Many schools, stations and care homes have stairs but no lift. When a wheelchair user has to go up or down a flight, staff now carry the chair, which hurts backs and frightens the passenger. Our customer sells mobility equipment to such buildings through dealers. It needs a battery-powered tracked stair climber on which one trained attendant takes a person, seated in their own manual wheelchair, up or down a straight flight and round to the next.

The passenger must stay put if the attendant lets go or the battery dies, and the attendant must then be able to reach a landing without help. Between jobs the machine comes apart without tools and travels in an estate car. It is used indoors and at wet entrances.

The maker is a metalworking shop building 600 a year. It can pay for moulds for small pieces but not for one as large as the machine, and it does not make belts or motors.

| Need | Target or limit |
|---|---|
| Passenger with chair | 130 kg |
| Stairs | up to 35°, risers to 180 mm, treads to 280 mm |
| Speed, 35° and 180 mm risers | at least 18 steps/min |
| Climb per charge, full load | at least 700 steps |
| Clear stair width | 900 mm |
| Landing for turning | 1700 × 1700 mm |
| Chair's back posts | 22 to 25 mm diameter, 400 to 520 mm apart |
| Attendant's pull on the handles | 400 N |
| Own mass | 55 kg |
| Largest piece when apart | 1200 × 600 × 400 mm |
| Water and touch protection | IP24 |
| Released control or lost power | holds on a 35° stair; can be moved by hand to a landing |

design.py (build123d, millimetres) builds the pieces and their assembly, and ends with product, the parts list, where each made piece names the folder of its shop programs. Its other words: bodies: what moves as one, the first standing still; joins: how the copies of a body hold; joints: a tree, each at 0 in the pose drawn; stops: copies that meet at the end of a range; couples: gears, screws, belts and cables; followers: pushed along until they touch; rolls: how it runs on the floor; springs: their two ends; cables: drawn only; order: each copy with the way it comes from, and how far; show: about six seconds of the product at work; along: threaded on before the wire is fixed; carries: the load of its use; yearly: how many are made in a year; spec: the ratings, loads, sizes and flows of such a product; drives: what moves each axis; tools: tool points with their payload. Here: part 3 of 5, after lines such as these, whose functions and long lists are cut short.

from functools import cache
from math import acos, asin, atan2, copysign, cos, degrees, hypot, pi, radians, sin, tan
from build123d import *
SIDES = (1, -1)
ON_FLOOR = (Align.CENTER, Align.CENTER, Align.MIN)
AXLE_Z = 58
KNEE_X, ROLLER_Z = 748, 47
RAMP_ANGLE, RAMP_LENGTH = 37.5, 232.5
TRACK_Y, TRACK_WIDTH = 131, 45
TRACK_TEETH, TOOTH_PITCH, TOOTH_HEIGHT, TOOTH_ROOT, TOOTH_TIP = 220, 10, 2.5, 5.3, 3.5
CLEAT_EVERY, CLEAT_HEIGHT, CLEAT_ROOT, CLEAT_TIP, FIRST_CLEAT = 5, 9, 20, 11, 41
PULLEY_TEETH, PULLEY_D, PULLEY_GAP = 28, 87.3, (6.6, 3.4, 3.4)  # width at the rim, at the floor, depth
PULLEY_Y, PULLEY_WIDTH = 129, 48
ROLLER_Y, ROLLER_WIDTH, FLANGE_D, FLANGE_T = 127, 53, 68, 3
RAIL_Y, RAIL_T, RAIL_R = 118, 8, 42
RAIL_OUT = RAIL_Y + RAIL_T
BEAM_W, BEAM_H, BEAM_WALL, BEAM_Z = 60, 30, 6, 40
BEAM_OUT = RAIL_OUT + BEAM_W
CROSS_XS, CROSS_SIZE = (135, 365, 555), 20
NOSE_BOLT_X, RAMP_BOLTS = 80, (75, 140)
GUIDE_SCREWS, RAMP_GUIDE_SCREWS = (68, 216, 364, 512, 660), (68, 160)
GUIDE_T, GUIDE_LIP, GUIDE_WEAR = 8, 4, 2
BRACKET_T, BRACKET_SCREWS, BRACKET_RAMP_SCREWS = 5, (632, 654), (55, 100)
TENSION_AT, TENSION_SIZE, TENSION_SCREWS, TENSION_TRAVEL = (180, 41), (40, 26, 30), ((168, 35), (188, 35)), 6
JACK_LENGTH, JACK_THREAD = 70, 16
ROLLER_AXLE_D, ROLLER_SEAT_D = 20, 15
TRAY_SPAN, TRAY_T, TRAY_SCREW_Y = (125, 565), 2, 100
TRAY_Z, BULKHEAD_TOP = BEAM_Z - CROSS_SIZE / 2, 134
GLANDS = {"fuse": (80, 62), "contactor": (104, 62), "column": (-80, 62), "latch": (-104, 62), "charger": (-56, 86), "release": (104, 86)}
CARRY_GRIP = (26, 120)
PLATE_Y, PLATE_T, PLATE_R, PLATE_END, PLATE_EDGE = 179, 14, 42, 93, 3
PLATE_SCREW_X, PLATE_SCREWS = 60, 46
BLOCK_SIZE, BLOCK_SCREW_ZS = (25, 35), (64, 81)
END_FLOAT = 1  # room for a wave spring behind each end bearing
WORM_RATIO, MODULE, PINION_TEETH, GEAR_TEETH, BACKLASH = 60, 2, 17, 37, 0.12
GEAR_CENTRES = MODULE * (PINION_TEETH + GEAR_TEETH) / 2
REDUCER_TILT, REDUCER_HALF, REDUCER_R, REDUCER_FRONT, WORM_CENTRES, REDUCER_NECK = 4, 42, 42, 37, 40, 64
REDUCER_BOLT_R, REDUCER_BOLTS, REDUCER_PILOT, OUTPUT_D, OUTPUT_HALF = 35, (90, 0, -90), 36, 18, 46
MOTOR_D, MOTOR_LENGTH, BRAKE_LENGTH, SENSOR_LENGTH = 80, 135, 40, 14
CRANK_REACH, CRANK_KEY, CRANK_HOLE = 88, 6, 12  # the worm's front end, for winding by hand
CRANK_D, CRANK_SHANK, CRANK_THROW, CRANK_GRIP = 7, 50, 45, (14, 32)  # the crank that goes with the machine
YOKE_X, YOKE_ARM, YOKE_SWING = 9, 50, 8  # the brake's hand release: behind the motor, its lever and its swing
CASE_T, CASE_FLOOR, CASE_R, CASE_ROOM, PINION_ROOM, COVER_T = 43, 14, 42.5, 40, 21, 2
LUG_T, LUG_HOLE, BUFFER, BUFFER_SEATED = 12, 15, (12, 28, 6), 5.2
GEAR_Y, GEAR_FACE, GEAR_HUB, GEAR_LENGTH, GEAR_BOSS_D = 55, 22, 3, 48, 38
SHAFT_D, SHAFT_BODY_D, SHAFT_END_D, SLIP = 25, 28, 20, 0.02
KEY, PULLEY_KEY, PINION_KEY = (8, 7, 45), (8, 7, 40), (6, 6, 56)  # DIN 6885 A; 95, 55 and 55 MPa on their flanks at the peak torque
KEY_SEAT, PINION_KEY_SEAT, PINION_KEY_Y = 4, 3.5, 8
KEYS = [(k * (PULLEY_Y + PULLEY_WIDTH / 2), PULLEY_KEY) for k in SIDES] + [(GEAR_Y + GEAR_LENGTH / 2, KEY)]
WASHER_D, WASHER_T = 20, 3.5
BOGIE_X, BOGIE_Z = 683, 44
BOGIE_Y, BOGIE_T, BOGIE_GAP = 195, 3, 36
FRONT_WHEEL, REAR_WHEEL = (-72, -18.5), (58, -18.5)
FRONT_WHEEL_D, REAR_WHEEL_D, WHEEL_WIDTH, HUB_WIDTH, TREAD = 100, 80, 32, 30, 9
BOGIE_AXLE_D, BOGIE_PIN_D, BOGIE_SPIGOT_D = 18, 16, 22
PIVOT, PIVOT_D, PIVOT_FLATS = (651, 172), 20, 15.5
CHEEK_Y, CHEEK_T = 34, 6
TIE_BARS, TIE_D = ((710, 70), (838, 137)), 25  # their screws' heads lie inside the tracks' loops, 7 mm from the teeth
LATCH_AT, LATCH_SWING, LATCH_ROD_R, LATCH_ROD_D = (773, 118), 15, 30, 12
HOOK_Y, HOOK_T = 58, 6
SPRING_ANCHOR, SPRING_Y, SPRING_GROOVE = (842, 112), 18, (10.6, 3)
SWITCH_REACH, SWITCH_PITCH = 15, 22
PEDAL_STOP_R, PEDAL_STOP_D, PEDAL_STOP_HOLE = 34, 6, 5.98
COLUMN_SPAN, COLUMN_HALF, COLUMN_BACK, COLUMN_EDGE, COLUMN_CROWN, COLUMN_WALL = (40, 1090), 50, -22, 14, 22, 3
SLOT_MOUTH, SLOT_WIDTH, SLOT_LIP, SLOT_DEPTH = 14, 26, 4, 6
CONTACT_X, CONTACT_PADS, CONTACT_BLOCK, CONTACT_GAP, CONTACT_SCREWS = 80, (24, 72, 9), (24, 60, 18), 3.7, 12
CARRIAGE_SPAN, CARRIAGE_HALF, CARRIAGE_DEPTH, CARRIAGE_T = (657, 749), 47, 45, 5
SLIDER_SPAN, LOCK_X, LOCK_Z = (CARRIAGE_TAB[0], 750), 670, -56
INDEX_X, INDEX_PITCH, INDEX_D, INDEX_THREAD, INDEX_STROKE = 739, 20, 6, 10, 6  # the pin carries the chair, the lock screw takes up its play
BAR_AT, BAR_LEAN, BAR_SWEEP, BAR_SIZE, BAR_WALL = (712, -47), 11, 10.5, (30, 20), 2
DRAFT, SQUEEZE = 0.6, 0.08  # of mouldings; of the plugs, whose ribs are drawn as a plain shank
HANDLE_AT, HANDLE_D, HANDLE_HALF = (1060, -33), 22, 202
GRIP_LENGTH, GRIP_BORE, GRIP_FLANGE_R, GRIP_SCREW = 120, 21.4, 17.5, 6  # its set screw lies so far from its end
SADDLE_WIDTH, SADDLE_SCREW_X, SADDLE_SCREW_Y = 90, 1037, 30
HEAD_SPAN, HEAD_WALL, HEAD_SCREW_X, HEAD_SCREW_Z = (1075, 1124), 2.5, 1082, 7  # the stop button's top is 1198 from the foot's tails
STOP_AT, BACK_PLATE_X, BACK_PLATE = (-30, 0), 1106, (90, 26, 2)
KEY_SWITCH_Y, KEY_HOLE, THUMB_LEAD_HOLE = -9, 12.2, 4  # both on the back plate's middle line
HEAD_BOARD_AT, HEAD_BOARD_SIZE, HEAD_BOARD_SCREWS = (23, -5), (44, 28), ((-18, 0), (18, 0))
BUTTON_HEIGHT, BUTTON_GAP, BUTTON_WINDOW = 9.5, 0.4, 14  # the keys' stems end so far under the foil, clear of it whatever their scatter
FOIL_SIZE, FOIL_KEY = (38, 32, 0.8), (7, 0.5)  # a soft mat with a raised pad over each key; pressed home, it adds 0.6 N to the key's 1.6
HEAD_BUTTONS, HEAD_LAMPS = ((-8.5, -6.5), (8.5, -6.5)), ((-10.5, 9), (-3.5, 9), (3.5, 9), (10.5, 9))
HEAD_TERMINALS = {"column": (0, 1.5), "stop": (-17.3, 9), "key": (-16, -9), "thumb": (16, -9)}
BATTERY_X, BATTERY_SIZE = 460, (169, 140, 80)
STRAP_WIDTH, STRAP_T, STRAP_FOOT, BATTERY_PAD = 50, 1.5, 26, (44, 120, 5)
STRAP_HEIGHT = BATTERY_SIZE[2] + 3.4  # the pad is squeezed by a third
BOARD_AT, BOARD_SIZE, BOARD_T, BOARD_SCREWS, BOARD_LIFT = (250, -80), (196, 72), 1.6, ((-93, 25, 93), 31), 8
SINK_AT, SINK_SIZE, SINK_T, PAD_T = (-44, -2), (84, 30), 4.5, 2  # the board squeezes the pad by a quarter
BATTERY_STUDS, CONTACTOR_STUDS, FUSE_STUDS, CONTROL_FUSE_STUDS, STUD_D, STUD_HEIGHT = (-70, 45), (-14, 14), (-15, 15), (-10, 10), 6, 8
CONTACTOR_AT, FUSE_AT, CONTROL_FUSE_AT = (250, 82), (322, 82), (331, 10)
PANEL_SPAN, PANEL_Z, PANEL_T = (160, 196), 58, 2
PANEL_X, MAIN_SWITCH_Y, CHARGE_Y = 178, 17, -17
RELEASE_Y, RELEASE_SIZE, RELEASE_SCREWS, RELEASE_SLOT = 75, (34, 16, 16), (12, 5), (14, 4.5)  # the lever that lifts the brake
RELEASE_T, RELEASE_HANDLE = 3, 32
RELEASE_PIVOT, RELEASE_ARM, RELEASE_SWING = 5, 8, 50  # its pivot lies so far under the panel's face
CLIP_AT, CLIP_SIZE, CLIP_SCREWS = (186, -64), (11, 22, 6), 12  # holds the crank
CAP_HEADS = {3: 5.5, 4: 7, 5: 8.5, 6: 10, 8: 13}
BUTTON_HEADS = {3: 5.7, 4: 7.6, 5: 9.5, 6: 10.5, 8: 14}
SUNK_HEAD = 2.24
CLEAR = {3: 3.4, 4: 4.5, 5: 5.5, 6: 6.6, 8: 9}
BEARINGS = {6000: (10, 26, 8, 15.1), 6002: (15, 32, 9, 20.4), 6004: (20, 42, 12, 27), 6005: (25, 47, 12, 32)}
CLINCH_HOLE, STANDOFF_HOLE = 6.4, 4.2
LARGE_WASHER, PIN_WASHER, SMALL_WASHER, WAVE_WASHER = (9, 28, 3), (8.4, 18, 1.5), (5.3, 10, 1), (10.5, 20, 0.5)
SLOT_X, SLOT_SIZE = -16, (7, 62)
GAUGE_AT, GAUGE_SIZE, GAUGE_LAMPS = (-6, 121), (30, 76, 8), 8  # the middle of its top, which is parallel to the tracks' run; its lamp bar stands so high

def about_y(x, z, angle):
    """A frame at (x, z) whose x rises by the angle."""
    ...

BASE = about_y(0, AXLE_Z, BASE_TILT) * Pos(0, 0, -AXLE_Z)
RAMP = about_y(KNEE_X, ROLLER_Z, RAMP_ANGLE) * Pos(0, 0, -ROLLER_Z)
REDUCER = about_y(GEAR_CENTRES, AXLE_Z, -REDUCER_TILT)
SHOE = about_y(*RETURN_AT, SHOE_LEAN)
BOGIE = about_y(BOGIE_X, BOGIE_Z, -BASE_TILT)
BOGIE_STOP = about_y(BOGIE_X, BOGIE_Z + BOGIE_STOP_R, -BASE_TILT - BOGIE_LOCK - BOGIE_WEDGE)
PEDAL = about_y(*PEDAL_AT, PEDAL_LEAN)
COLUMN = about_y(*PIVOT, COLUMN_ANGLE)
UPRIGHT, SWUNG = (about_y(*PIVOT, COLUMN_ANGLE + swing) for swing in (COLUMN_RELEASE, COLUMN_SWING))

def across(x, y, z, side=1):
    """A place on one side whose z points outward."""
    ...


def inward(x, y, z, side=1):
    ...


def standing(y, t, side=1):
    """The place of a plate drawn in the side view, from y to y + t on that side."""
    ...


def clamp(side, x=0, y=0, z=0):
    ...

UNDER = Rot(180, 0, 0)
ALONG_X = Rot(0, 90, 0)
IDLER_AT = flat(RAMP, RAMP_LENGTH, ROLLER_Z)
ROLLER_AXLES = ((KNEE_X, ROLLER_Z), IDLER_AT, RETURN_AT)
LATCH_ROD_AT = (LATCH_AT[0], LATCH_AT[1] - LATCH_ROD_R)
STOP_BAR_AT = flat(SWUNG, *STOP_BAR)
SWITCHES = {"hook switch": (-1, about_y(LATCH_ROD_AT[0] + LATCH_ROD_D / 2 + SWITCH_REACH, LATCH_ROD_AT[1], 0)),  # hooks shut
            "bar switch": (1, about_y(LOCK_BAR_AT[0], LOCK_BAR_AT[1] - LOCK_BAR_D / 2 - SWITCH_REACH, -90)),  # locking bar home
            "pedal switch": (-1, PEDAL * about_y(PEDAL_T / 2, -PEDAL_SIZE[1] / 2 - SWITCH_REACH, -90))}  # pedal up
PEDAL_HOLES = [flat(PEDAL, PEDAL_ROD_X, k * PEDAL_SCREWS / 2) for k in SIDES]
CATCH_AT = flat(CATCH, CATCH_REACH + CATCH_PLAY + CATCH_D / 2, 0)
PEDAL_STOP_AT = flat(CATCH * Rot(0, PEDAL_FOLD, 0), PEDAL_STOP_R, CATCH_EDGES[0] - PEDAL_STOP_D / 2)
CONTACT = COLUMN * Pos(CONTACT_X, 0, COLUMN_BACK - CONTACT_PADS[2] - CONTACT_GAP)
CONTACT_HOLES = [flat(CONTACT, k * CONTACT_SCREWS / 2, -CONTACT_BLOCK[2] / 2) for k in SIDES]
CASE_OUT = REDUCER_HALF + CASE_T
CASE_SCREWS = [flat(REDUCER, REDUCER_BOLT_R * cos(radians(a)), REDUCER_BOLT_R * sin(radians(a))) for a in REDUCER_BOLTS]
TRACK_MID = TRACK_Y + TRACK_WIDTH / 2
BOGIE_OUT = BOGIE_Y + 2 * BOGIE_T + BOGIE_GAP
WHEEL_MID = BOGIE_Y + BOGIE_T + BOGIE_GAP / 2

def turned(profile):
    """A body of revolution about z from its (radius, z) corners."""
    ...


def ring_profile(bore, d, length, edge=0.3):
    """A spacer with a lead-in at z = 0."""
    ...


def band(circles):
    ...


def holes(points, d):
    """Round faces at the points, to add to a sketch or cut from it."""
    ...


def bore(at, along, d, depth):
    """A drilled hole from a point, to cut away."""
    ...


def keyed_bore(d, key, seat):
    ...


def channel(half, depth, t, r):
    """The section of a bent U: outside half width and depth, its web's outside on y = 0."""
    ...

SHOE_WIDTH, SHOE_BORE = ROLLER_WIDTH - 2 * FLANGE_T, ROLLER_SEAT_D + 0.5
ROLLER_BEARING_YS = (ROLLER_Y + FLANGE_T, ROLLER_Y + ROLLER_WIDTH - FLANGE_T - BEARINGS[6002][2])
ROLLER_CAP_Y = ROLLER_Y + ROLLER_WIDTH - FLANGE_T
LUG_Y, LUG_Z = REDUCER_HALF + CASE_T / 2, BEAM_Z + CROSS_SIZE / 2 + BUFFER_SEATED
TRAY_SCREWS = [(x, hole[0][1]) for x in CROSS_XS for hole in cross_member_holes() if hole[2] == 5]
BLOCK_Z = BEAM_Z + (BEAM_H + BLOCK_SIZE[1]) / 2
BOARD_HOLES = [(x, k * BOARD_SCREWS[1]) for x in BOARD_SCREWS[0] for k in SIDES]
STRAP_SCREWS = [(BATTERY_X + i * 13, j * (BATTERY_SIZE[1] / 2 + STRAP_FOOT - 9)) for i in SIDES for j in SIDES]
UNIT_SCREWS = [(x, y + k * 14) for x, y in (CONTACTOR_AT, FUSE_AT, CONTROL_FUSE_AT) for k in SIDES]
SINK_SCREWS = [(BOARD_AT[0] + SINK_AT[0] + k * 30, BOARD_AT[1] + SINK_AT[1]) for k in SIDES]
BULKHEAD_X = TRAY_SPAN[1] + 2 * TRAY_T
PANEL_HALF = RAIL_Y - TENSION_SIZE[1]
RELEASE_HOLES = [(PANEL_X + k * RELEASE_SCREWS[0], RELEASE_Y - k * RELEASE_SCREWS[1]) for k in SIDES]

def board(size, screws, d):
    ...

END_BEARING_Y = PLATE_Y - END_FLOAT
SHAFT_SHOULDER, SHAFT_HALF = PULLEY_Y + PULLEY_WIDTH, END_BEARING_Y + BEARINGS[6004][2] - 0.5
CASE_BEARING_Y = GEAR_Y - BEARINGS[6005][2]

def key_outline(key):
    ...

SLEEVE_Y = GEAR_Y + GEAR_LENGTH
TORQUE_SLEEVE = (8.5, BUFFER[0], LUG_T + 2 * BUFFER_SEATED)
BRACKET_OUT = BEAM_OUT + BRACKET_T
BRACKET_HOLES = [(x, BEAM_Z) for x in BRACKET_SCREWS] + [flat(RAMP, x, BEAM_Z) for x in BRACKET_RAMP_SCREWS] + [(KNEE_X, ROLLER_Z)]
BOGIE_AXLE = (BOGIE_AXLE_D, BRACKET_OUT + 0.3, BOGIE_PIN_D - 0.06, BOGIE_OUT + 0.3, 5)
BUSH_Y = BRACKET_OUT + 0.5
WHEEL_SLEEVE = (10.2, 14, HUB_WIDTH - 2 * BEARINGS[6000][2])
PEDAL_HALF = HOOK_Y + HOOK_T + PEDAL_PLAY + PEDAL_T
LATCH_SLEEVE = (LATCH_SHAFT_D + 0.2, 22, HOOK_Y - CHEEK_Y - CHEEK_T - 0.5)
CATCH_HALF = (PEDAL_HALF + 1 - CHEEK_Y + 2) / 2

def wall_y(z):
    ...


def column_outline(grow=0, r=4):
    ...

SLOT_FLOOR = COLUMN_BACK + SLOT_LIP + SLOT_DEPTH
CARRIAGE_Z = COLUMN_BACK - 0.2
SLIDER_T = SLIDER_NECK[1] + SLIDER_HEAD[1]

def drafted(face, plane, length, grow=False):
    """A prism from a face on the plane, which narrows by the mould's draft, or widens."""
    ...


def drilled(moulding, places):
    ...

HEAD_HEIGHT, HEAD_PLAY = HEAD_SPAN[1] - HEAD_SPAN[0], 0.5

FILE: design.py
HEAD_BOARD_Z = HEAD_HEIGHT - BUTTON_HEIGHT - BUTTON_GAP - BOARD_T
HEAD_HALF = COLUMN_HALF + HEAD_PLAY + HEAD_WALL
HEAD_LEAN = tan(radians(DRAFT))
THUMB_LEAD_Y = HEAD_BOARD_AT[0] + HEAD_TERMINALS["thumb"][0]
BACK_HOLES = ((KEY_SWITCH_Y, KEY_HOLE), (THUMB_LEAD_Y, THUMB_LEAD_HOLE))


def head_holes():
    up, key = HEAD_SCREW_X - HEAD_SPAN[0], BACK_PLATE_X - HEAD_SPAN[0]
    return ([((k * HEAD_HALF, j * HEAD_SCREW_Z, up), (-k, 0, 0), CLEAR[3], HEAD_WALL + 1, False) for k in SIDES for j in SIDES]
            + [((y, COLUMN_BACK - HEAD_PLAY - HEAD_WALL, key), (0, 1, 0), d, HEAD_WALL + 1, False) for y, d in BACK_HOLES])


def housing_room():
    with BuildPart() as room:
        add(drafted(column_outline(HEAD_PLAY, 4), Plane.XY, HEAD_HEIGHT - HEAD_WALL))
        chamfer(room.edges().group_by(Axis.Z)[-1], 2)
    return room.part


def housing_moulding():  # z along the column, x across it
    bx, by = HEAD_BOARD_AT
    with BuildPart() as housing:
        add(drafted(column_outline(HEAD_PLAY + HEAD_WALL, 6.5), Plane.XY, HEAD_HEIGHT))
        chamfer(housing.edges().group_by(Axis.Z)[-1], 3.5)
        add(housing_room(), mode=Mode.SUBTRACT)
        with Locations(*[(bx + x, by + y, HEAD_BOARD_Z + BOARD_T) for x, y in HEAD_BOARD_SCREWS]):
            Cone(3, 3.2, HEAD_HEIGHT - HEAD_BOARD_Z - BOARD_T - 1, align=ON_FLOOR)
            Cylinder(1.1, 8.4, align=ON_FLOOR, mode=Mode.SUBTRACT)
        with BuildSketch(Plane.XY.offset(HEAD_HEIGHT)):
            add(holes([STOP_AT], 16.2) + holes([(bx + x, by + y) for x, y in HEAD_BUTTONS], BUTTON_WINDOW) + holes([(bx + x, by + y) for x, y in HEAD_LAMPS], 5.4))
        extrude(amount=-HEAD_WALL, mode=Mode.SUBTRACT)
    return housing.part


def make_control_housing():
    return drilled(housing_moulding(), head_holes())


def make_back_plate():  # the key switch's legend plate; z = 0 lies on the housing
    with BuildPart() as plate:
        with BuildSketch():
            RectangleRounded(*BACK_PLATE[:2], 3)
            add([hole for y, d in BACK_HOLES for hole in holes([(y, 0)], d)], mode=Mode.SUBTRACT)
        extrude(amount=BACK_PLATE[2])
    return plate.part


def make_keypad_foil():  # seals the holes of the lamps and of the keys, which are pressed through it
    with BuildPart() as foil:
        with BuildSketch():
            RectangleRounded(*FOIL_SIZE[:2], 4)
        extrude(amount=FOIL_SIZE[2], taper=10)
        with Locations(*[(x, y, FOIL_SIZE[2]) for x, y in HEAD_BUTTONS]):
            Cone(FOIL_KEY[0] / 2, FOIL_KEY[0] / 2 - FOIL_KEY[1], FOIL_KEY[1], align=ON_FLOOR)
    return foil.part


def make_head_board():
    return board(HEAD_BOARD_SIZE, HEAD_BOARD_SCREWS, 3.2)


# ---------------------------------------------------------------- standard parts and bought units

def headed(head, size, length, key, top):
    """A screw from its head's outline, with a hexagon socket."""
    r = size / 2
    with BuildPart() as screw:
        add(turned([(0, -length), (r - 0.5, -length), (r, 0.5 - length), *head, (0, top)]))
        with BuildSketch(Plane.XY.offset(top)):
            RegularPolygon(key / 2, 6, major_radius=False)
        extrude(amount=-0.45 * size, mode=Mode.SUBTRACT)
    return screw.part


@cache
def cap_screw(size, length):
    R = CAP_HEADS[size] / 2
    return headed([(size / 2, 0), (R, 0), (R, 0.9 * size), (0.9 * R, size)], size, length, {3: 2.5, 4: 3, 5: 4, 6: 5, 8: 6}[size], size)


@cache
def button_screw(size, length):
    R, h = BUTTON_HEADS[size] / 2, 0.55 * size
    return headed([(size / 2, 0), (R, 0), (R, 0.15 * h), (0.9 * R, 0.4 * h), (0.42 * R, h)], size, length, {3: 2, 4: 2.5, 5: 3, 6: 4, 8: 5}[size] - 0.2, h)


@cache
def sunk_screw(size, length):
    R = size * SUNK_HEAD / 2
    return headed([(size / 2, size / 2 - R), (R, 0)], size, length, {5: 3, 6: 4}[size], 0)


def set_screw(size, length):
    return headed([(size / 2, 0)], size, length, size / 2, 0)


def hexagon(flats, height, size=0):
    with BuildPart() as nut:
        with BuildSketch():
            RegularPolygon(flats / 2, 6, major_radius=False)
            if size:
                Circle(size / 2, mode=Mode.SUBTRACT)
        extrude(amount=height)
    return nut.part


def hexagon_bolt(length):  # ISO 4017 M6
    with BuildPart() as bolt:
        add(hexagon(10, 4))
        add(turned([(0, -length), (2.4, -length), (3, 0.6 - length), (3, 0), (0, 0)]))
    return bolt.part


def insert_nut(size):
    flats, height, top = {6: (10, 5.2, 7), 8: (13, 6.8, 9.2)}[size]
    with BuildPart() as nut:
        add(hexagon(flats, height, size))
        add(turned([(size / 2, height), (0.47 * flats, height), (0.4 * flats, top), (size / 2, top)]))
    return nut.part


def tube(inside, d, z0, z1):
    return turned([(inside / 2, z0), (d / 2, z0), (d / 2, z1), (inside / 2, z1)])


def washer(inside, d, t):
    return tube(inside, d, 0, t)


def gland():  # M12x1.5, for cables of 3 to 6.5 mm
    with BuildPart() as body:
        add(turned([(0, -8), (6, -8), (6, 5.5), (8.3, 5.5), (8.3, 16), (6, 22), (0, 22)]))
        add(hexagon(15, 3.5))
        add(bore((0, 0, -8), (0, 0, 1), 7.4, 30), mode=Mode.SUBTRACT)
    return body.part


def tapping_screw(length):
    return turned([(0, -length), (0.3, -length), (1.45, 2.3 - length), (1.45, 0), (2.75, 0), (2.75, 1.4), (1.8, 2.4), (0, 2.4)])


def inner_ring(number):
    inside, _, width, land = BEARINGS[number]
    return tube(inside, land, 0, width)


def outer_ring(number):
    _, d, width, land = BEARINGS[number]
    return tube(land + 0.55, d, 0, width)


def parallel_key(key):
    with BuildPart() as bar:
        extrude(Plane.YZ * key_outline(key), key[1])
    return bar.part


def along_worm(inside, d, x0, x1):
    return Pos(0, 0, WORM_CENTRES) * ALONG_X * tube(inside, d, x0, x1)


MOTOR_END = REDUCER_NECK + MOTOR_LENGTH
BRAKE_END = MOTOR_END + BRAKE_LENGTH
WORM_D, WORM_WHEEL_D, MOTOR_LEADS, MOTOR_BOX_Y = 18, 61, (115, 143, 171), 45
REDUCER_TAPS = [(k, (REDUCER_BOLT_R * cos(radians(a)), k * REDUCER_HALF, REDUCER_BOLT_R * sin(radians(a)))) for k in SIDES for a in REDUCER_BOLTS]
HOLLOW_SHAFT_D = 30


def make_reducer_case():  # x along the worm, y along the output
    with BuildPart() as case:
        add([bore((0, -REDUCER_HALF, 0), (0, 1, 0), 2 * REDUCER_R, 2 * REDUCER_HALF), bore((0, 1 - OUTPUT_HALF, 0), (0, 1, 0), REDUCER_PILOT - 0.12, 2 * OUTPUT_HALF - 2),
             along_worm(0, 54, -34, REDUCER_NECK), along_worm(0, MOTOR_D, REDUCER_NECK - 8, REDUCER_NECK)])
        split(bisect_by=Plane.YZ.offset(-REDUCER_FRONT), keep=Keep.TOP)
        add([bore((0, -15, 0), (0, 1, 0), WORM_WHEEL_D + 3, 30), bore((0, -OUTPUT_HALF, 0), (0, 1, 0), HOLLOW_SHAFT_D + 0.1, 2 * OUTPUT_HALF),
             along_worm(0, WORM_D + 3, -22, 22), along_worm(0, 12.1, -REDUCER_FRONT, REDUCER_NECK)], mode=Mode.SUBTRACT)
        add([bore(p, (0, -k, 0), 6, 14) for k, p in REDUCER_TAPS], mode=Mode.SUBTRACT)
    return case.part

def make_reducer_output():  # the worm wheel on its hollow shaft
    one = [(WORM_WHEEL_D / 2, 9), (18, 9), (18, 14.9), (HOLLOW_SHAFT_D / 2, 14.9), (HOLLOW_SHAFT_D / 2, OUTPUT_HALF), (0, OUTPUT_HALF)]
    with BuildPart() as output:
        add(turned([(r, -z) for r, z in one[::-1]] + one))
        extrude(keyed_bore(OUTPUT_D, PINION_KEY, PINION_KEY_SEAT), OUTPUT_HALF, both=True, mode=Mode.SUBTRACT)
    return output.part


def make_motor():  # housing and stator
    with BuildPart() as motor:
        add(along_worm(12.1, MOTOR_D, REDUCER_NECK, MOTOR_END))
        with Locations((MOTOR_LEADS[1], -MOTOR_BOX_Y, WORM_CENTRES)):
            Box(72, 10, 16, align=(Align.CENTER, Align.MIN, Align.CENTER))
        add(along_worm(0, 41, REDUCER_NECK + 15, MOTOR_END - 15), mode=Mode.SUBTRACT)
    return motor.part


def make_rotor():  # with the worm on its shaft; with the brake lifted, the crank in its front end winds the machine to a landing, by 29 N going up and less going down
    a, b = REDUCER_NECK + 25, MOTOR_END - 25
    with BuildPart() as rotor:
        add(turned([(0, -CRANK_REACH), (6, -CRANK_REACH), (6, -21.9), (WORM_D / 2, -21.9), (WORM_D / 2, 21.9), (6, 21.9), (6, a), (20, a), (20, b), (6, b), (6, BRAKE_END + 5), (0, BRAKE_END + 5)]))
        with BuildSketch(Plane.XY.offset(-CRANK_REACH)):
            RegularPolygon(CRANK_KEY / 2, 6, major_radius=False)
        extrude(amount=2 * CRANK_KEY, mode=Mode.SUBTRACT)
    return rotor.part


BRAKE_D, YOKE_PIN_D, YOKE_T, YOKE_WIDTH = MOTOR_D - 4, 4, 3, 8
YOKE_HALF = BRAKE_D / 2 + 0.2 + YOKE_T


def make_brake():  # spring applied, 24 V, with the pins of its hand release and a post for that cable's sheath
    with BuildPart() as brake:
        add(along_worm(12.1, BRAKE_D, MOTOR_END, BRAKE_END))
        add([bore((MOTOR_END + YOKE_X, k * YOKE_HALF, WORM_CENTRES), (0, -k, 0), YOKE_PIN_D, 2 * YOKE_T) for k in SIDES])
        with Locations((BRAKE_END, 0, WORM_CENTRES + BRAKE_D / 2 - 2)):
            Box(4, 12, YOKE_ARM - BRAKE_D / 2 + 7, align=(Align.MAX, Align.CENTER, Align.MIN))
        add(bore((BRAKE_END, 0, WORM_CENTRES + YOKE_ARM), (-1, 0, 0), 5.5, 4), mode=Mode.SUBTRACT)
    return brake.part


def make_brake_yoke():  # pulled toward the brake's tail, it lifts the armature; z = 0 is its pivot
    top = YOKE_HALF + 3
    with BuildPart() as yoke:
        with BuildSketch(Plane.YZ):
            add(Pos(0, top) * Rot(0, 0, 180) * channel(YOKE_HALF, top + 5, YOKE_T, 20))
            with Locations((0, top)):
                Rectangle(10, YOKE_ARM + 4 - top, align=(Align.CENTER, Align.MIN))
        extrude(amount=YOKE_WIDTH / 2, both=True)
        add(bore((0, -YOKE_HALF, 0), (0, 1, 0), YOKE_PIN_D + 0.1, 2 * YOKE_HALF), mode=Mode.SUBTRACT)
    return yoke.part


RELEASE_TAPS = [(x - PANEL_X, y - RELEASE_Y, RELEASE_PIVOT - PANEL_T) for x, y in RELEASE_HOLES]


def make_release_control():  # z = 0 is its lever's pivot
    with BuildPart() as control:
        with Locations((0, 0, RELEASE_PIVOT - PANEL_T)):
            Box(*RELEASE_SIZE, align=(Align.CENTER, Align.CENTER, Align.MAX))
            Box(RELEASE_SLOT[0] + 2, RELEASE_T + 0.2, RELEASE_SIZE[2] - 2, align=(Align.CENTER, Align.CENTER, Align.MAX), mode=Mode.SUBTRACT)
        add(bore((0, -RELEASE_SIZE[1] / 2, 0), (0, 1, 0), 2.5, RELEASE_SIZE[1]))
        add([bore(p, (0, 0, -1), 3, 7) for p in RELEASE_TAPS] + [bore((0, 0, -RELEASE_ARM), (-1, 0, 0), 3, RELEASE_SIZE[0])], mode=Mode.SUBTRACT)
    return control.part


def make_release_lever():
    with BuildPart() as lever:
        with BuildSketch(Plane.XZ):
            add(band([(0, -RELEASE_ARM, 2), (0, 0, 2.8), (0, RELEASE_HANDLE, 3.2), (0, 0, 2.8)]))
            Circle(1.3, mode=Mode.SUBTRACT)
        extrude(amount=RELEASE_T / 2, both=True)
    return lever.part


def make_hand_crank():  # its arm lies along y, its shank along x
    half, (d, long), r = CRANK_THROW / 2, CRANK_GRIP, CRANK_D + 1
    shank = CRANK_SHANK - 3 * CRANK_KEY
    with BuildPart() as crank:
        with BuildLine():
            FilletPolyline((shank, -half), (0, -half), (0, half), (-r - 2, half), radius=r)
        with BuildSketch(Plane.YZ.offset(shank)):
            with Locations((-half, 0)):
                Circle(CRANK_D / 2)
        sweep()
        add(Pos(shank, -half) * ALONG_X * hexagon(CRANK_KEY - 0.05, CRANK_SHANK - shank))
        add(Pos(-r - 2, half) * Rot(0, -90, 0) * turned([(0, 0), (d / 2 - 2, 0), (d / 2, 8), (d / 2, long - 2), (d / 2 - 2, long), (0, long)]))
    return crank.part


CLIP_TAPS, CLIP_Z = [(0, k * CLIP_SCREWS / 2, 0) for k in SIDES], CLIP_SIZE[2] + CRANK_D / 2


def make_crank_clip():
    with BuildPart() as clip:
        with BuildSketch(Plane.XZ):
            Rectangle(CLIP_SIZE[0], CLIP_SIZE[2], align=(Align.CENTER, Align.MIN))
            with Locations((0, CLIP_Z)):
                Circle(CRANK_D / 2 + 1.2)
                Circle(CRANK_D / 2, mode=Mode.SUBTRACT)
                Polygon((0, -3), (6, 6), (-6, 6), align=None, mode=Mode.SUBTRACT)
        extrude(amount=CLIP_SIZE[1] / 2, both=True)
        add([bore(p, (0, 0, 1), 3, CLIP_SIZE[2] - 1) for p in CLIP_TAPS], mode=Mode.SUBTRACT)
    return clip.part


def make_hall_sensor():
    with BuildPart() as sensor:
        add(along_worm(0, 50, BRAKE_END, BRAKE_END + SENSOR_LENGTH))
        add(along_worm(0, 14, BRAKE_END, BRAKE_END + 6), mode=Mode.SUBTRACT)
    return sensor.part


def make_battery():  # 7S7P with protection board and thermistor
    with BuildPart() as pack:
        Box(*BATTERY_SIZE, align=ON_FLOOR)
        fillet(pack.edges().filter_by(Axis.Z), 6)
        add([bore((BATTERY_STUDS[0], k * BATTERY_STUDS[1], BATTERY_SIZE[2]), (0, 0, 1), STUD_D, STUD_HEIGHT) for k in SIDES])
    return pack.part


def tray_unit(size, terminals):
    """A block with two tapped holes underneath and studs on top."""
    with BuildPart() as unit:
        Box(*size, align=ON_FLOOR)
        fillet(unit.edges().filter_by(Axis.Z), 3)
        add([bore((x, 0, size[2]), (0, 0, 1), STUD_D, STUD_HEIGHT) for x in terminals])
        add([bore((0, k * 14, 0), (0, 0, 1), 4, 9) for k in SIDES], mode=Mode.SUBTRACT)
    return unit.part


CONTACTOR_SIZE, FUSE_SIZE, CONTROL_FUSE_SIZE = (48, 42, 44), (52, 38, 22), (34, 38, 16)


def panel_part(size, length, head_d, head):
    """A round switch or socket; z = 0 is the panel's face."""
    return turned([(0, -length), (size / 2 - 1, -length), (size / 2 - 1, -10), (size / 2, -10), (size / 2, 0), (head_d / 2, 0), (head_d / 2, head - 0.6), (head_d / 2 - 0.6, head), (0, head)])


def make_main_switch():
    with BuildPart() as switch:
        add(panel_part(22, 36, 30, 5))
        Box(26, 6, 14, align=ON_FLOOR)
    return switch.part


def make_slope_gauge():  # z = 0 is its top; its lamp bar stands in the slot of the nose
    with BuildPart() as gauge:
        Box(*GAUGE_SIZE, align=(Align.CENTER, Align.CENTER, Align.MAX))
        with BuildSketch():
            with Locations((SLOT_X - GAUGE_AT[0], 0)):
                SlotOverall(SLOT_SIZE[1] - 2, SLOT_SIZE[0] - 1, rotation=90)
        extrude(amount=GAUGE_LAMPS)
    return gauge.part


def make_crank_plug():
    r = (CRANK_HOLE + SQUEEZE) / 2
    return turned([(0, -6), (r - 0.7, -6), (r, -4.5), (r, 0), (r + 1.5, 0), (r + 1.2, 0.8), (0, 0.8)])


def make_contact_pads():  # z = 0 lies on the column's back
    with BuildPart() as block:
        Box(*CONTACT_PADS, align=ON_FLOOR)
        with Locations(*[(0, k * SADDLE_SCREW_Y, CONTACT_PADS[2]) for k in SIDES]):
            CounterBoreHole(CLEAR[3] / 2, 3.2, 3.5)
    return block.part


CONTACT_Y, CONTACT_CARRIER, CONTACT_TRAVEL = CONTACT_BLOCK[1] / 2 - CHEEK_Y, (14, 40, 5), (-3, 1)
CONTACT_TAPS = [(k * CONTACT_SCREWS / 2, -CHEEK_Y, -CONTACT_BLOCK[2] / 2) for k in SIDES]


def make_contact_block():  # the column lands on its sprung pins as it is latched, so there is no plug to pull
    x, y, z = CONTACT_CARRIER
    with BuildPart() as block:
        with Locations((0, CONTACT_Y, 0)):
            Box(*CONTACT_BLOCK, align=(Align.CENTER, Align.CENTER, Align.MAX))
        Box(x + 0.2, y + 0.2, 2 * z + CONTACT_TRAVEL[1], align=(Align.CENTER, Align.CENTER, Align.MAX), mode=Mode.SUBTRACT)
        add([bore(p, (0, 1, 0), 4, 9) for p in CONTACT_TAPS], mode=Mode.SUBTRACT)
    return block.part


def make_contact_pins():
    z = CONTACT_CARRIER[2]
    with BuildPart() as pins:
        with Locations((0, 0, -z)):
            Box(*CONTACT_CARRIER, align=(Align.CENTER, Align.CENTER, Align.MAX))
            with GridLocations(8, 8, 2, 5):
                Cylinder(1.5, z + CONTACT_GAP, align=ON_FLOOR)
    return pins.part


INDEX_BODY, INDEX_TIP = 26, SLOT_FLOOR + SLOT_LIP + 0.5 - CARRIAGE_Z + CARRIAGE_T


def make_index_plunger():  # z = 0 is its shoulder, on the carriage
    with BuildPart() as body:
        add(hexagon(14, 8))
        add(tube(0, 12, 8, INDEX_BODY))
        add(tube(0, INDEX_THREAD, -CARRIAGE_T - SLIDER_T + 0.5, 0))
        add(bore((0, 0, INDEX_BODY), (0, 0, -1), INDEX_D + 0.06, 2 * INDEX_BODY), mode=Mode.SUBTRACT)
    return body.part


def make_index_pin():
    r, z = INDEX_D / 2, INDEX_BODY
    return turned([(0, -INDEX_TIP), (r - 0.5, -INDEX_TIP), (r, 0.5 - INDEX_TIP), (r, z), (6, z), (6, z + 12), (9, z + 15), (9, z + 19), (7, z + 21), (0, z + 21)])


def make_latch_switch():  # x = 0 is the line through its holes
    with BuildPart() as switch:
        Box(16, 30, 10, align=ON_FLOOR)
        add(bore((0, 0, 5), (-1, 0, 0), 4.1, 8), mode=Mode.SUBTRACT)
        add([bore((0, k * SWITCH_PITCH / 2, 0), (0, 0, 1), 3.2, 10) for k in SIDES], mode=Mode.SUBTRACT)
    return switch.part


PLUNGER_TRAVEL = (-2, 1)


def make_switch_plunger():
    return turned([(0, PLUNGER_TRAVEL[1]), (2, PLUNGER_TRAVEL[1]), (2, SWITCH_REACH - 0.5), (1.5, SWITCH_REACH), (0, SWITCH_REACH)])


def make_stop_switch():  # 16 mm panel hole
    with BuildPart() as switch:
        add(panel_part(16, 28, 22, 14))
        add(bore((0, 0, 14), (0, 0, -1), 12.1, 14), mode=Mode.SUBTRACT)
    return switch.part


STOP_STROKE = 4


def make_stop_button():
    with BuildPart() as button:
        with BuildSketch(Plane.XZ):
            with BuildLine():
                Polyline((0, 30), (0, STOP_STROKE), (6, STOP_STROKE), (6, 14 + STOP_STROKE), (11, 14 + STOP_STROKE), (16.5, 21), (16.5, 25))
                ThreePointArc((16.5, 25), (9, 28.6), (0, 30))
            make_face()
        revolve(axis=Axis.Z)
    return button.part


THUMB_SCREW_X = 16


def make_thumb_switch():  # a slit collar; z along the handlebar
    with BuildPart() as collar:
        add(turned(ring_profile(HANDLE_D, 35, 10, 0.6)))
        add(tube(HANDLE_D, 26, 10, 20))
        add(tube(HANDLE_D, 35, 19, 21))
        with Locations((-THUMB_SCREW_X, 0, 5)):
            Box(9, 9, 9)
        with Locations((-THUMB_SCREW_X, 0, 10)):
            Box(24, 1.2, 24, mode=Mode.SUBTRACT)
        add([bore((-THUMB_SCREW_X, -6, 5), (0, 1, 0), 3, 12), bore((-THUMB_SCREW_X, 0, 5), (0, 1, 0), CLEAR[3], 4.5), bore((-THUMB_SCREW_X, 4.5, 5), (0, 1, 0), 6, 12)], mode=Mode.SUBTRACT)
    return collar.part


def make_thumb_lever():
    with BuildPart() as lever:
        add(tube(26.2, 34, 10.1, 18.9))
        with BuildSketch(Plane.XY.offset(10.1)):
            with Locations((23, 0)):
                SlotOverall(18, 7)
        extrude(amount=8.8)
        with BuildSketch(Plane.XY.offset(10.1)):
            with Locations((26, 0)):
                SlotOverall(14, 9)
        extrude(amount=34)
    return lever.part


def star_knob(stud):
    """z = 0 is the face of its neck; the M8 stud points to +z."""
    with BuildPart() as knob:
        with BuildSketch(Plane.XZ):
            with BuildLine():
                Polyline((0, -38), (0, stud), (3.4, stud), (4, stud - 0.6), (4, 0), (8.5, 0), (9.5, -18), (25, -21), (25, -28))
                ThreePointArc((25, -28), (13, -35.5), (0, -38))
            make_face()
        revolve(axis=Axis.Z)
        with Locations((0, 0, -27)), PolarLocations(30.5, 7):
            Cylinder(7.5, 22, mode=Mode.SUBTRACT)
    return knob.part


HOOK_STUD, LOCK_STUD = 50, 15


def tube_plug(inside, d):
    r = (inside + SQUEEZE) / 2
    return turned([(0, -14), (r - 1, -14), (r, -12), (r, 0), (d / 2, 0), (d / 2, 2.5), (d / 2 - 1.5, 4), (0, 4)])


# ---------------------------------------------------------------- places

DRIVE_TURN = 360 / PULLEY_TEETH * (0.5 + FIRST_CLEAT % TOOTH_PITCH / TOOTH_PITCH)  # a gap of each pulley meets a tooth of its track
PINION_TURN = -DRIVE_TURN * GEAR_TEETH / PINION_TEETH
SHAFT = BASE * about_y(0, AXLE_Z, DRIVE_TURN)
OUTPUT = BASE * about_y(GEAR_CENTRES, AXLE_Z, PINION_TURN)
GEARMOTOR, ON_RAMP, ON_BOGIE, ON_COLUMN = BASE * REDUCER, BASE * RAMP, BASE * BOGIE, BASE * COLUMN
HEAD = ON_COLUMN * Location(Plane((HEAD_SPAN[0], 0, 0), x_dir=(0, 1, 0), z_dir=(1, 0, 0)))
HEAD_TOP = HEAD * Pos(0, 0, HEAD_HEIGHT)
HEAD_BOARD = HEAD * Pos(*HEAD_BOARD_AT, HEAD_BOARD_Z)
HEAD_BACK = HEAD * Pos(0, COLUMN_BACK - HEAD_PLAY - HEAD_WALL, 0) * Rot(90 - DRAFT, 0, 0) * Pos(0, BACK_PLATE_X - HEAD_SPAN[0], 0)
KEY_SWITCH = HEAD_BACK * Pos(KEY_SWITCH_Y, 0, BACK_PLATE[2])
CONTROLLER = BASE * Pos(*BOARD_AT, TRAY_Z - TRAY_T + BOARD_LIFT)
PANEL = ON_RAMP * Pos(PANEL_X, 0, PANEL_Z)
RELEASE, CLIP = PANEL * Pos(0, RELEASE_Y, -RELEASE_PIVOT), ON_RAMP * Pos(*CLIP_AT, PANEL_Z)
RELEASE_LEVER, YOKE = RELEASE * Rot(0, RELEASE_SWING / 2, 0), GEARMOTOR * Pos(MOTOR_END + YOKE_X, 0, WORM_CENTRES)
ON_PEDAL, ON_CONTACT, GAUGE = BASE * PEDAL, BASE * CONTACT, BASE * about_y(*GAUGE_AT, 0)
PADS = ON_COLUMN * Pos(CONTACT_X, 0, COLUMN_BACK) * UNDER
INDEX = ON_COLUMN * Pos(INDEX_X, 0, CARRIAGE_Z - CARRIAGE_T) * UNDER * Rot(0, 0, 30)
TORQUE_LUG = BASE * Pos(CROSS_XS[0], LUG_Y, BEAM_Z + CROSS_SIZE / 2)
THUMB = ON_COLUMN * across(HANDLE_AT[0], HANDLE_HALF - GRIP_LENGTH - 21, HANDLE_AT[1]) * Rot(0, 0, 175)
LOCK = ON_COLUMN * Pos(LOCK_X, 0, SLOT_FLOOR) * UNDER
WHEELS = [(k, *wheel) for wheel in (FRONT_WHEEL, REAR_WHEEL) for k in SIDES]
AXLE_ENDS = [(k, *axle) for axle in ROLLER_AXLES for k in SIDES]
ROLLERS = AXLE_ENDS[:4]
PLUNGERS = [BASE * frame * Pos(0, k * (CHEEK_Y - 5), 0) * Rot(0, -90, 0) for k, frame in SWITCHES.values()]
JACK_X = RAMP_LENGTH - ROLLER_AXLE_D / 2 - JACK_LENGTH
JACK_Y = RAIL_Y - TENSION_SIZE[1] / 2
SPRING_WAY = Vector(SPRING_ANCHOR[0] - LATCH_ROD_AT[0], 0, SPRING_ANCHOR[1] - LATCH_ROD_AT[1]).normalized()
SPRING = BASE * Location(Plane(Vector(LATCH_ROD_AT[0], SPRING_Y, LATCH_ROD_AT[1]) - SPRING_WAY * SPRING_GROOVE[0] / 2, z_dir=SPRING_WAY))
SCREW_FACE = wall_y(BEAM_Z - BUTTON_HEADS[5] / 2)
NUT_Z = -BAR_SIZE[1] / 2 - 7.8


def beam_place(frame, side):
    return frame * Pos(0, side * (RAIL_OUT + BEAM_W / 2), BEAM_Z) * Rot(0 if side > 0 else 180, 0, 0)


def guide_place(frame, side):
    return frame * Pos(0, side * TRACK_MID, BEAM_Z - BEAM_H / 2) * UNDER


def on_clamp(side, x, y, z):
    return ON_COLUMN * clamp(side, x, y, z)


def head_side(k, j):
    up = HEAD_SCREW_X - HEAD_SPAN[0]
    return HEAD * Location(Plane((k * (HEAD_HALF - HEAD_LEAN * (up - 3)), j * HEAD_SCREW_Z, up), z_dir=(k, 0, 0)))


if __name__ == "__main__":
    made = {name[5:]: cache(f) for name, f in list(globals().items()) if name.startswith("make_")}
    piece = lambda name: made[name]()
    assembly = Compound(children=[
        *[BASE * standing(RAIL_Y, RAIL_T, k) * piece("side_rail") for k in SIDES],  # Side rail
        *[BASE * Pos(x, 0, BEAM_Z) * piece("cross_member") for x in CROSS_XS],  # Cross member
        beam_place(BASE, 1) * piece("right_track_beam"),  # Right track beam-1
        beam_place(BASE, -1) * piece("left_track_beam"),  # Left track beam-1
        *[beam_place(ON_RAMP, k) * piece("ramp_beam") for k in SIDES],  # Ramp beam
        *[BASE * across(x, RAIL_OUT + BEAM_WALL, BEAM_Z, k) * cap_screw(8, 25) for k in SIDES for x in CROSS_XS],  # Beam screw
        *[BASE * across(NOSE_BOLT_X, RAIL_OUT + BEAM_WALL, BEAM_Z, k) * cap_screw(8, 16) for k in SIDES],  # Nose screw
        *[ON_RAMP * across(x, RAIL_OUT + BEAM_WALL, BEAM_Z, k) * cap_screw(8, 16) for k in SIDES for x in RAMP_BOLTS],  # Ramp screw
        *[guide_place(BASE, k) * piece("track_guide") for k in SIDES],  # Track guide
        *[guide_place(ON_RAMP, k) * piece("ramp_guide") for k in SIDES],  # Ramp guide
        *[guide_place(BASE, k) * Pos(x, 0, GUIDE_T - GUIDE_WEAR) * sunk_screw(5, 12) for k in SIDES for x in GUIDE_SCREWS],  # Guide screw
        *[guide_place(ON_RAMP, k) * Pos(x, 0, GUIDE_T - GUIDE_WEAR) * sunk_screw(5, 12) for k in SIDES for x in RAMP_GUIDE_SCREWS],  # Ramp guide screw
        *[BASE * across(PLATE_SCREW_X, RAIL_OUT, BLOCK_Z, k) * Rot(0, 0, 90 - 90 * k) * piece("front_block") for k in SIDES],  # Front block
        *[BASE * inward(PLATE_SCREW_X, RAIL_Y, z, k) * cap_screw(8, 20) for k in SIDES for z in BLOCK_SCREW_ZS],  # Block screw
        *[BASE * across(0, PLATE_Y, AXLE_Z, k) * piece("front_plate") for k in SIDES],  # Front plate
        *[BASE * across(PLATE_SCREW_X, PLATE_Y + PLATE_T, AXLE_Z + j * PLATE_SCREWS / 2, k) * sunk_screw(6, 16) for k in SIDES for j in SIDES],  # Plate screw
        *[BASE * across(0, END_BEARING_Y, AXLE_Z, k) * outer_ring(6004) for k in SIDES],  # End bearing outer
        *[BASE * across(0, END_BEARING_Y, AXLE_Z, k) * inner_ring(6004) for k in SIDES],  # End bearing inner
        *[BASE * across(0, END_BEARING_Y + BEARINGS[6004][2], AXLE_Z, k) * tube(34, 41.5, 0, END_FLOAT) for k in SIDES],  # Bearing spring
        *[BASE * across(0, SHAFT_SHOULDER, AXLE_Z, k) * tube(SHAFT_END_D, 28, 0, END_BEARING_Y - SHAFT_SHOULDER) for k in SIDES],  # Shim ring
        SHAFT * across(0, 0, 0) * piece("drive_shaft"),  # Drive shaft-1
        *[SHAFT * across(SHAFT_D / 2 - KEY_SEAT, y, 0) * parallel_key(key) for y, key in KEYS[:2]],  # Pulley key
        SHAFT * across(SHAFT_D / 2 - KEY_SEAT, KEYS[2][0], 0) * parallel_key(KEY),  # Gear key-1
        *[SHAFT * across(0, PULLEY_Y, 0, k) * piece("drive_pulley") for k in SIDES],  # Drive pulley
        SHAFT * across(0, GEAR_Y, 0) * piece("gear"),  # Gear-1
        SHAFT * across(0, SLEEVE_Y, 0) * piece("drive_sleeve"),  # Drive sleeve-1
        SHAFT * across(0, GEAR_Y, 0, -1) * piece("long_sleeve"),  # Long sleeve-1
        *[BASE * across(0, CASE_BEARING_Y, AXLE_Z, k) * outer_ring(6005) for k in SIDES],  # Case bearing outer
        *[BASE * across(0, CASE_BEARING_Y, AXLE_Z, k) * inner_ring(6005) for k in SIDES],  # Case bearing inner
        BASE * standing(REDUCER_HALF, CASE_T) * piece("gear_case"),  # Gear case-1
        BASE * standing(CASE_OUT, COVER_T) * piece("gear_cover"),  # Gear cover-1
        *[BASE * across(x, CASE_OUT + COVER_T, z) * cap_screw(6, 55) for x, z in CASE_SCREWS],  # Case screw
        BASE * standing(REDUCER_HALF, CASE_FLOOR, -1) * piece("bearing_plate"),  # Bearing plate-1
        *[BASE * across(x, REDUCER_HALF + CASE_FLOOR, z, -1) * cap_screw(6, 25) for x, z in CASE_SCREWS],  # Bearing plate screw
        *[TORQUE_LUG * Pos(0, 0, z) * washer(*BUFFER) for z in (0, TORQUE_SLEEVE[2] - BUFFER[2])],  # Torque buffer
        TORQUE_LUG * piece("torque_sleeve"),  # Torque sleeve-1
        TORQUE_LUG * Pos(0, 0, TORQUE_SLEEVE[2]) * washer(*LARGE_WASHER),  # Torque washer-1
        TORQUE_LUG * Pos(0, 0, TORQUE_SLEEVE[2] + LARGE_WASHER[2]) * cap_screw(8, 40),  # Torque bolt-1
        GEARMOTOR * piece("reducer_case"),  # Reducer case-1
        GEARMOTOR * piece("motor"),  # Motor-1
        GEARMOTOR * piece("brake"),  # Brake-1
        YOKE * piece("brake_yoke"),  # Brake yoke-1
        GEARMOTOR * piece("hall_sensor"),  # Hall sensor-1
        GEARMOTOR * Pos(0, 0, WORM_CENTRES) * ALONG_X * piece("rotor"),  # Rotor-1
        OUTPUT * across(0, 0, 0) * piece("reducer_output"),  # Reducer output-1
        OUTPUT * across(OUTPUT_D / 2 - PINION_KEY_SEAT, PINION_KEY_Y, 0) * parallel_key(PINION_KEY),  # Pinion key-1
        OUTPUT * across(0, 0, 0) * piece("pinion"),  # Pinion-1
        OUTPUT * across(0, OUTPUT_HALF, 0, -1) * washer(*LARGE_WASHER),  # Pinion washer-1
        OUTPUT * across(0, OUTPUT_HALF + LARGE_WASHER[2], 0, -1) * cap_screw(8, 16),  # Pinion screw-1
        *[ON_BOGIE * across(0, BOGIE_AXLE[3], 0, k) * piece("end_washer") for k in SIDES],  # End washer
        *[ON_BOGIE * across(0, BOGIE_AXLE[3] + WASHER_T, 0, k) * sunk_screw(5, 12) for k in SIDES],  # End screw
        *[BASE * standing(TRACK_Y, TRACK_WIDTH, k) * piece("track") for k in SIDES],  # Track
        *[BASE * standing(TRACK_Y, TRACK_WIDTH, k) * piece("track_facing") for k in SIDES],  # Track facing
        *[BASE * across(x, 0, z) * piece("roller_axle") for x, z in ROLLER_AXLES],  # Roller axle
        *[BASE * across(x, ROLLER_Y, z, k) * piece("track_roller") for k, x, z in ROLLERS],  # Track roller
        *[BASE * SHOE * standing(ROLLER_Y + FLANGE_T, SHOE_WIDTH, k) * piece("return_shoe") for k in SIDES],  # Return shoe
        BASE * across(IDLER_AT[0], 0, IDLER_AT[1]) * tube(ROLLER_AXLE_D - 0.5, CARRY_GRIP[0], -CARRY_GRIP[1] / 2, CARRY_GRIP[1] / 2),  # Carrying grip-1
        *[BASE * across(x, y, z, k) * outer_ring(6002) for k, x, z in ROLLERS for y in ROLLER_BEARING_YS],  # Roller bearing outer
        *[BASE * across(x, y, z, k) * inner_ring(6002) for k, x, z in ROLLERS for y in ROLLER_BEARING_YS],  # Roller bearing inner
        *[BASE * across(x, RAIL_OUT, z, k) * piece("roller_spacer") for k, x, z in AXLE_ENDS],  # Roller spacer
        *[BASE * across(x, ROLLER_BEARING_YS[0] + BEARINGS[6002][2], z, k) * piece("roller_sleeve") for k, x, z in ROLLERS],  # Roller sleeve
        *[BASE * across(x, ROLLER_CAP_Y, z, k) * piece("roller_cap") for k, x, z in AXLE_ENDS],  # Roller cap
        *[BASE * across(x, BRACKET_OUT, z, k) * sunk_screw(6, 25) for k, x, z in ROLLERS[:2]],  # Knee screw
        *[BASE * across(x, BEAM_OUT, z, k) * sunk_screw(6, 20) for k, x, z in AXLE_ENDS[2:]],  # Roller screw
        *[ON_RAMP * Pos(TENSION_AT[0], k * JACK_Y, TENSION_AT[1]) * piece("tensioner") for k in SIDES],  # Tensioner
        *[ON_RAMP * inward(x, PANEL_HALF - PANEL_T, z, k) * cap_screw(6, 35) for k in SIDES for x, z in TENSION_SCREWS],  # Tensioner screw
        *[ON_RAMP * Pos(JACK_X, k * JACK_Y, ROLLER_Z) * Rot(0, -90, 0) * hexagon_bolt(JACK_LENGTH) for k in SIDES],  # Jack screw
        *[ON_RAMP * Pos(TENSION_AT[0] + TENSION_SIZE[0] / 2, k * JACK_Y, ROLLER_Z) * ALONG_X * hexagon(10, 3.2, 6) for k in SIDES],  # Jack nut
        BASE * standing(BEAM_OUT, BRACKET_T, 1) * piece("right_bogie_bracket"),  # Right bogie bracket-1
        BASE * standing(BEAM_OUT, BRACKET_T, -1) * piece("left_bogie_bracket"),  # Left bogie bracket-1
        *[BASE * across(x, BRACKET_OUT, z, k) * sunk_screw(6, 12) for k in SIDES for x, z in BRACKET_HOLES[:4]],  # Bracket screw
        *[BASE * BOGIE_STOP * across(0, BEAM_OUT, 0, k) * piece("bogie_stop") for k in SIDES],  # Bogie stop
        BASE * across(BOGIE_X, 0, BOGIE_Z) * piece("bogie_axle"),  # Bogie axle-1
        *[BASE * Pos(BOGIE_X, k * (RAIL_OUT + BEAM_W / 2), BOGIE_Z - BOGIE_AXLE_D / 2 - 10) * UNDER * set_screw(5, 10) for k in SIDES],  # Axle set screw
        *[ON_BOGIE * standing(BOGIE_Y, BOGIE_T, k) * piece("inner_bogie_plate") for k in SIDES],  # Inner bogie plate
        *[ON_BOGIE * standing(BOGIE_OUT - BOGIE_T, BOGIE_T, k) * piece("outer_bogie_plate") for k in SIDES],  # Outer bogie plate
        *[ON_BOGIE * across(0, BUSH_Y, 0, k) * piece("bogie_bush") for k in SIDES],  # Bogie bush
        *[ON_BOGIE * across(x, BOGIE_Y + BOGIE_T, z, k) * piece("wheel_axle") for k, x, z in WHEELS],  # Wheel axle
        *[ON_BOGIE * place * button_screw(6, 12) for k, x, z in WHEELS for place in (inward(x, BOGIE_Y, z, k), across(x, BOGIE_OUT, z, k))],  # Wheel screw
        *[ON_BOGIE * across(x, y, z, k) * piece("wheel_spacer") for k, x, z in WHEELS for y in (BOGIE_Y + BOGIE_T, WHEEL_MID + HUB_WIDTH / 2)],  # Wheel spacer
        *[ON_BOGIE * across(x, WHEEL_MID - WHEEL_SLEEVE[2] / 2, z, k) * piece("wheel_sleeve") for k, x, z in WHEELS],  # Wheel sleeve
        *[ON_BOGIE * across(x, y, z, k) * outer_ring(6000) for k, x, z in WHEELS for y in (WHEEL_MID - HUB_WIDTH / 2, WHEEL_MID + WHEEL_SLEEVE[2] / 2)],  # Wheel bearing outer
        *[ON_BOGIE * across(x, y, z, k) * inner_ring(6000) for k, x, z in WHEELS for y in (WHEEL_MID - HUB_WIDTH / 2, WHEEL_MID + WHEEL_SLEEVE[2] / 2)],  # Wheel bearing inner
        *[ON_BOGIE * across(x, WHEEL_MID, z, k) * piece("front_hub") for k, x, z in WHEELS[:2]],  # Front hub
        *[ON_BOGIE * across(x, WHEEL_MID, z, k) * piece("rear_hub") for k, x, z in WHEELS[2:]],  # Rear hub
        *[ON_BOGIE * across(x, WHEEL_MID, z, k) * piece("front_tread") for k, x, z in WHEELS[:2]],  # Front tread
        *[ON_BOGIE * across(x, WHEEL_MID, z, k) * piece("rear_tread") for k, x, z in WHEELS[2:]],  # Rear tread
        *[BASE * standing(CHEEK_Y, CHEEK_T, k) * piece("seat_cheek") for k in SIDES],  # Seat cheek

        *[BASE * across(x, 0, z) * piece("tie_bar") for x, z in TIE_BARS],  # Tie bar
        *[BASE * across(x, RAIL_OUT, z, k) * button_screw(8, 20) for k in SIDES for x, z in TIE_BARS],  # Tie screw
        BASE * UPRIGHT * across(0, 0, 0) * piece("mounting_bar"),  # Mounting bar-1
        *[BASE * across(PIVOT[0], CHEEK_Y + CHEEK_T, PIVOT[1], k) * piece("centring_cone") for k in SIDES],  # Centring cone
        *[BASE * standing(HOOK_Y, HOOK_T, k) * piece("latch_hook") for k in SIDES],  # Latch hook
        BASE * across(STOP_BAR_AT[0], 0, STOP_BAR_AT[1]) * piece("stop_bar"),  # Stop bar-1
        *[BASE * across(CATCH_AT[0], CHEEK_Y - 2 + CATCH_HALF, CATCH_AT[1], k) * piece("catch_pin") for k in SIDES],  # Catch pin
        BASE * across(LATCH_AT[0], 0, LATCH_AT[1]) * piece("latch_shaft"),  # Latch shaft-1
        *[BASE * across(LATCH_AT[0], HOOK_Y + HOOK_T, LATCH_AT[1], k) * piece("end_washer") for k in SIDES],  # Latch washer
        *[BASE * across(LATCH_AT[0], HOOK_Y + HOOK_T + WASHER_T, LATCH_AT[1], k) * sunk_screw(5, 12) for k in SIDES],  # Latch shaft screw
        BASE * across(LATCH_ROD_AT[0], 0, LATCH_ROD_AT[1]) * piece("latch_rod"),  # Latch rod-1
        *[BASE * across(LATCH_ROD_AT[0], HOOK_Y + HOOK_T, LATCH_ROD_AT[1], k) * button_screw(6, 16) for k in SIDES],  # Latch screw
        *[BASE * across(LATCH_AT[0], HOOK_Y - LATCH_SLEEVE[2], LATCH_AT[1], k) * piece("latch_sleeve") for k in SIDES],  # Latch sleeve
        *[BASE * across(PEDAL_STOP_AT[0], HOOK_Y, PEDAL_STOP_AT[1], k) * tube(0, PEDAL_STOP_D, 0, 10) for k in SIDES],  # Pedal stop
        ON_PEDAL * piece("pedal"),  # Pedal-1
        *[BASE * across(x, 0, z) * piece("pedal_rod") for x, z in PEDAL_HOLES],  # Pedal rod
        *[BASE * across(x, HOOK_Y + HOOK_T, z, k) * washer(*WAVE_WASHER) for k in SIDES for x, z in PEDAL_HOLES[1:]],  # Pedal washer
        *[BASE * across(x, PEDAL_HALF, z, k) * button_screw(5, 12) for k in SIDES for x, z in PEDAL_HOLES],  # Pedal screw
        SPRING * piece("latch_spring"),  # Latch spring-1
        BASE * across(SPRING_ANCHOR[0], CHEEK_Y + CHEEK_T, SPRING_ANCHOR[1]) * hexagon_bolt(45),  # Spring anchor-1
        BASE * inward(SPRING_ANCHOR[0], SPRING_Y - 10, SPRING_ANCHOR[1]) * insert_nut(6),  # Anchor nut-1
        *[BASE * frame * standing(CHEEK_Y - 10, 10, k) * piece("latch_switch") for k, frame in SWITCHES.values()],  # Latch switch
        *[place * piece("switch_plunger") for place in PLUNGERS],  # Switch plunger
        *[BASE * frame * inward(0, CHEEK_Y - 10, j * SWITCH_PITCH / 2, k) * cap_screw(3, 16) for k, frame in SWITCHES.values() for j in SIDES],  # Switch screw
        ON_CONTACT * piece("contact_block"),  # Contact block-1
        ON_CONTACT * piece("contact_pins"),  # Contact pins-1
        *[BASE * across(x, CHEEK_Y + CHEEK_T, z, -1) * button_screw(4, 12) for x, z in CONTACT_HOLES],  # Contact screw
        BASE * Pos(0, 0, TRAY_Z - TRAY_T) * piece("tray"),  # Tray-1
        *[BASE * Pos(x, y, TRAY_Z - TRAY_T) * UNDER * button_screw(5, 10) for x, y in TRAY_SCREWS],  # Tray screw
        *[BASE * Pos(BULKHEAD_X, y, z) * ALONG_X * Rot(0, 0, 90) * gland() for y, z in GLANDS.values()],  # Gland
        *[BASE * Pos(BULKHEAD_X - TRAY_T - 6, y, z) * ALONG_X * Rot(0, 0, 90) * hexagon(18, 6, 12) for y, z in GLANDS.values()],  # Gland nut
        BASE * Pos(BATTERY_X, 0, TRAY_Z) * piece("battery"),  # Battery-1
        BASE * Pos(BATTERY_X, 0, TRAY_Z + STRAP_HEIGHT - BATTERY_PAD[2]) * piece("battery_pad"),  # Battery pad-1
        BASE * Pos(BATTERY_X, 0, TRAY_Z) * piece("battery_strap"),  # Battery strap-1
        *[BASE * Pos(x, y, TRAY_Z - TRAY_T) * UNDER * turned([(2.5, -0.9), (3.2, -0.9), (3.2, 0), (4.35, 0), (4.35, 2), (2.5, 2)]) for x, y in STRAP_SCREWS],  # Clinch nut
        *[BASE * Pos(x, y, TRAY_Z + STRAP_T) * button_screw(5, 8) for x, y in STRAP_SCREWS],  # Strap screw
        BASE * Pos(*CONTACTOR_AT, TRAY_Z) * tray_unit(CONTACTOR_SIZE, CONTACTOR_STUDS),  # Contactor-1
        BASE * Pos(*FUSE_AT, TRAY_Z) * tray_unit(FUSE_SIZE, FUSE_STUDS),  # Fuse holder-1
        BASE * Pos(*CONTROL_FUSE_AT, TRAY_Z) * tray_unit(CONTROL_FUSE_SIZE, CONTROL_FUSE_STUDS),  # Control fuse holder-1
        *[BASE * Pos(x, y, TRAY_Z - TRAY_T) * UNDER * button_screw(4, 8) for x, y in UNIT_SCREWS],  # Unit screw
        BASE * Pos(BOARD_AT[0] + SINK_AT[0], BOARD_AT[1] + SINK_AT[1], TRAY_Z) * piece("heat_block"),  # Heat block-1
        *[BASE * Pos(x, y, TRAY_Z - TRAY_T) * UNDER * button_screw(4, 6) for x, y in SINK_SCREWS],  # Heat block screw
        CONTROLLER * Pos(*SINK_AT, TRAY_T + SINK_T - BOARD_LIFT) * piece("thermal_pad"),  # Thermal pad-1
        *[CONTROLLER * Pos(x, y, -BOARD_LIFT) * tube(3, STANDOFF_HOLE, 0, BOARD_LIFT) for x, y in BOARD_HOLES],  # Standoff
        CONTROLLER * piece("controller_board"),  # Controller board-1
        *[CONTROLLER * Pos(x, y, BOARD_T) * cap_screw(3, 6) for x, y in BOARD_HOLES],  # Board screw
        ON_RAMP * Pos(0, 0, PANEL_Z) * piece("panel"),  # Panel-1
        PANEL * Pos(0, MAIN_SWITCH_Y, 0) * piece("main_switch"),  # Main switch-1
        PANEL * Pos(0, MAIN_SWITCH_Y, -PANEL_T) * tube(22, 29, -5, 0),  # Main switch nut-1
        PANEL * Pos(0, CHARGE_Y, 0) * panel_part(22, 28, 29, 4),  # Charging socket-1
        PANEL * Pos(0, CHARGE_Y, -PANEL_T) * tube(22, 29, -5, 0),  # Charging socket nut-1
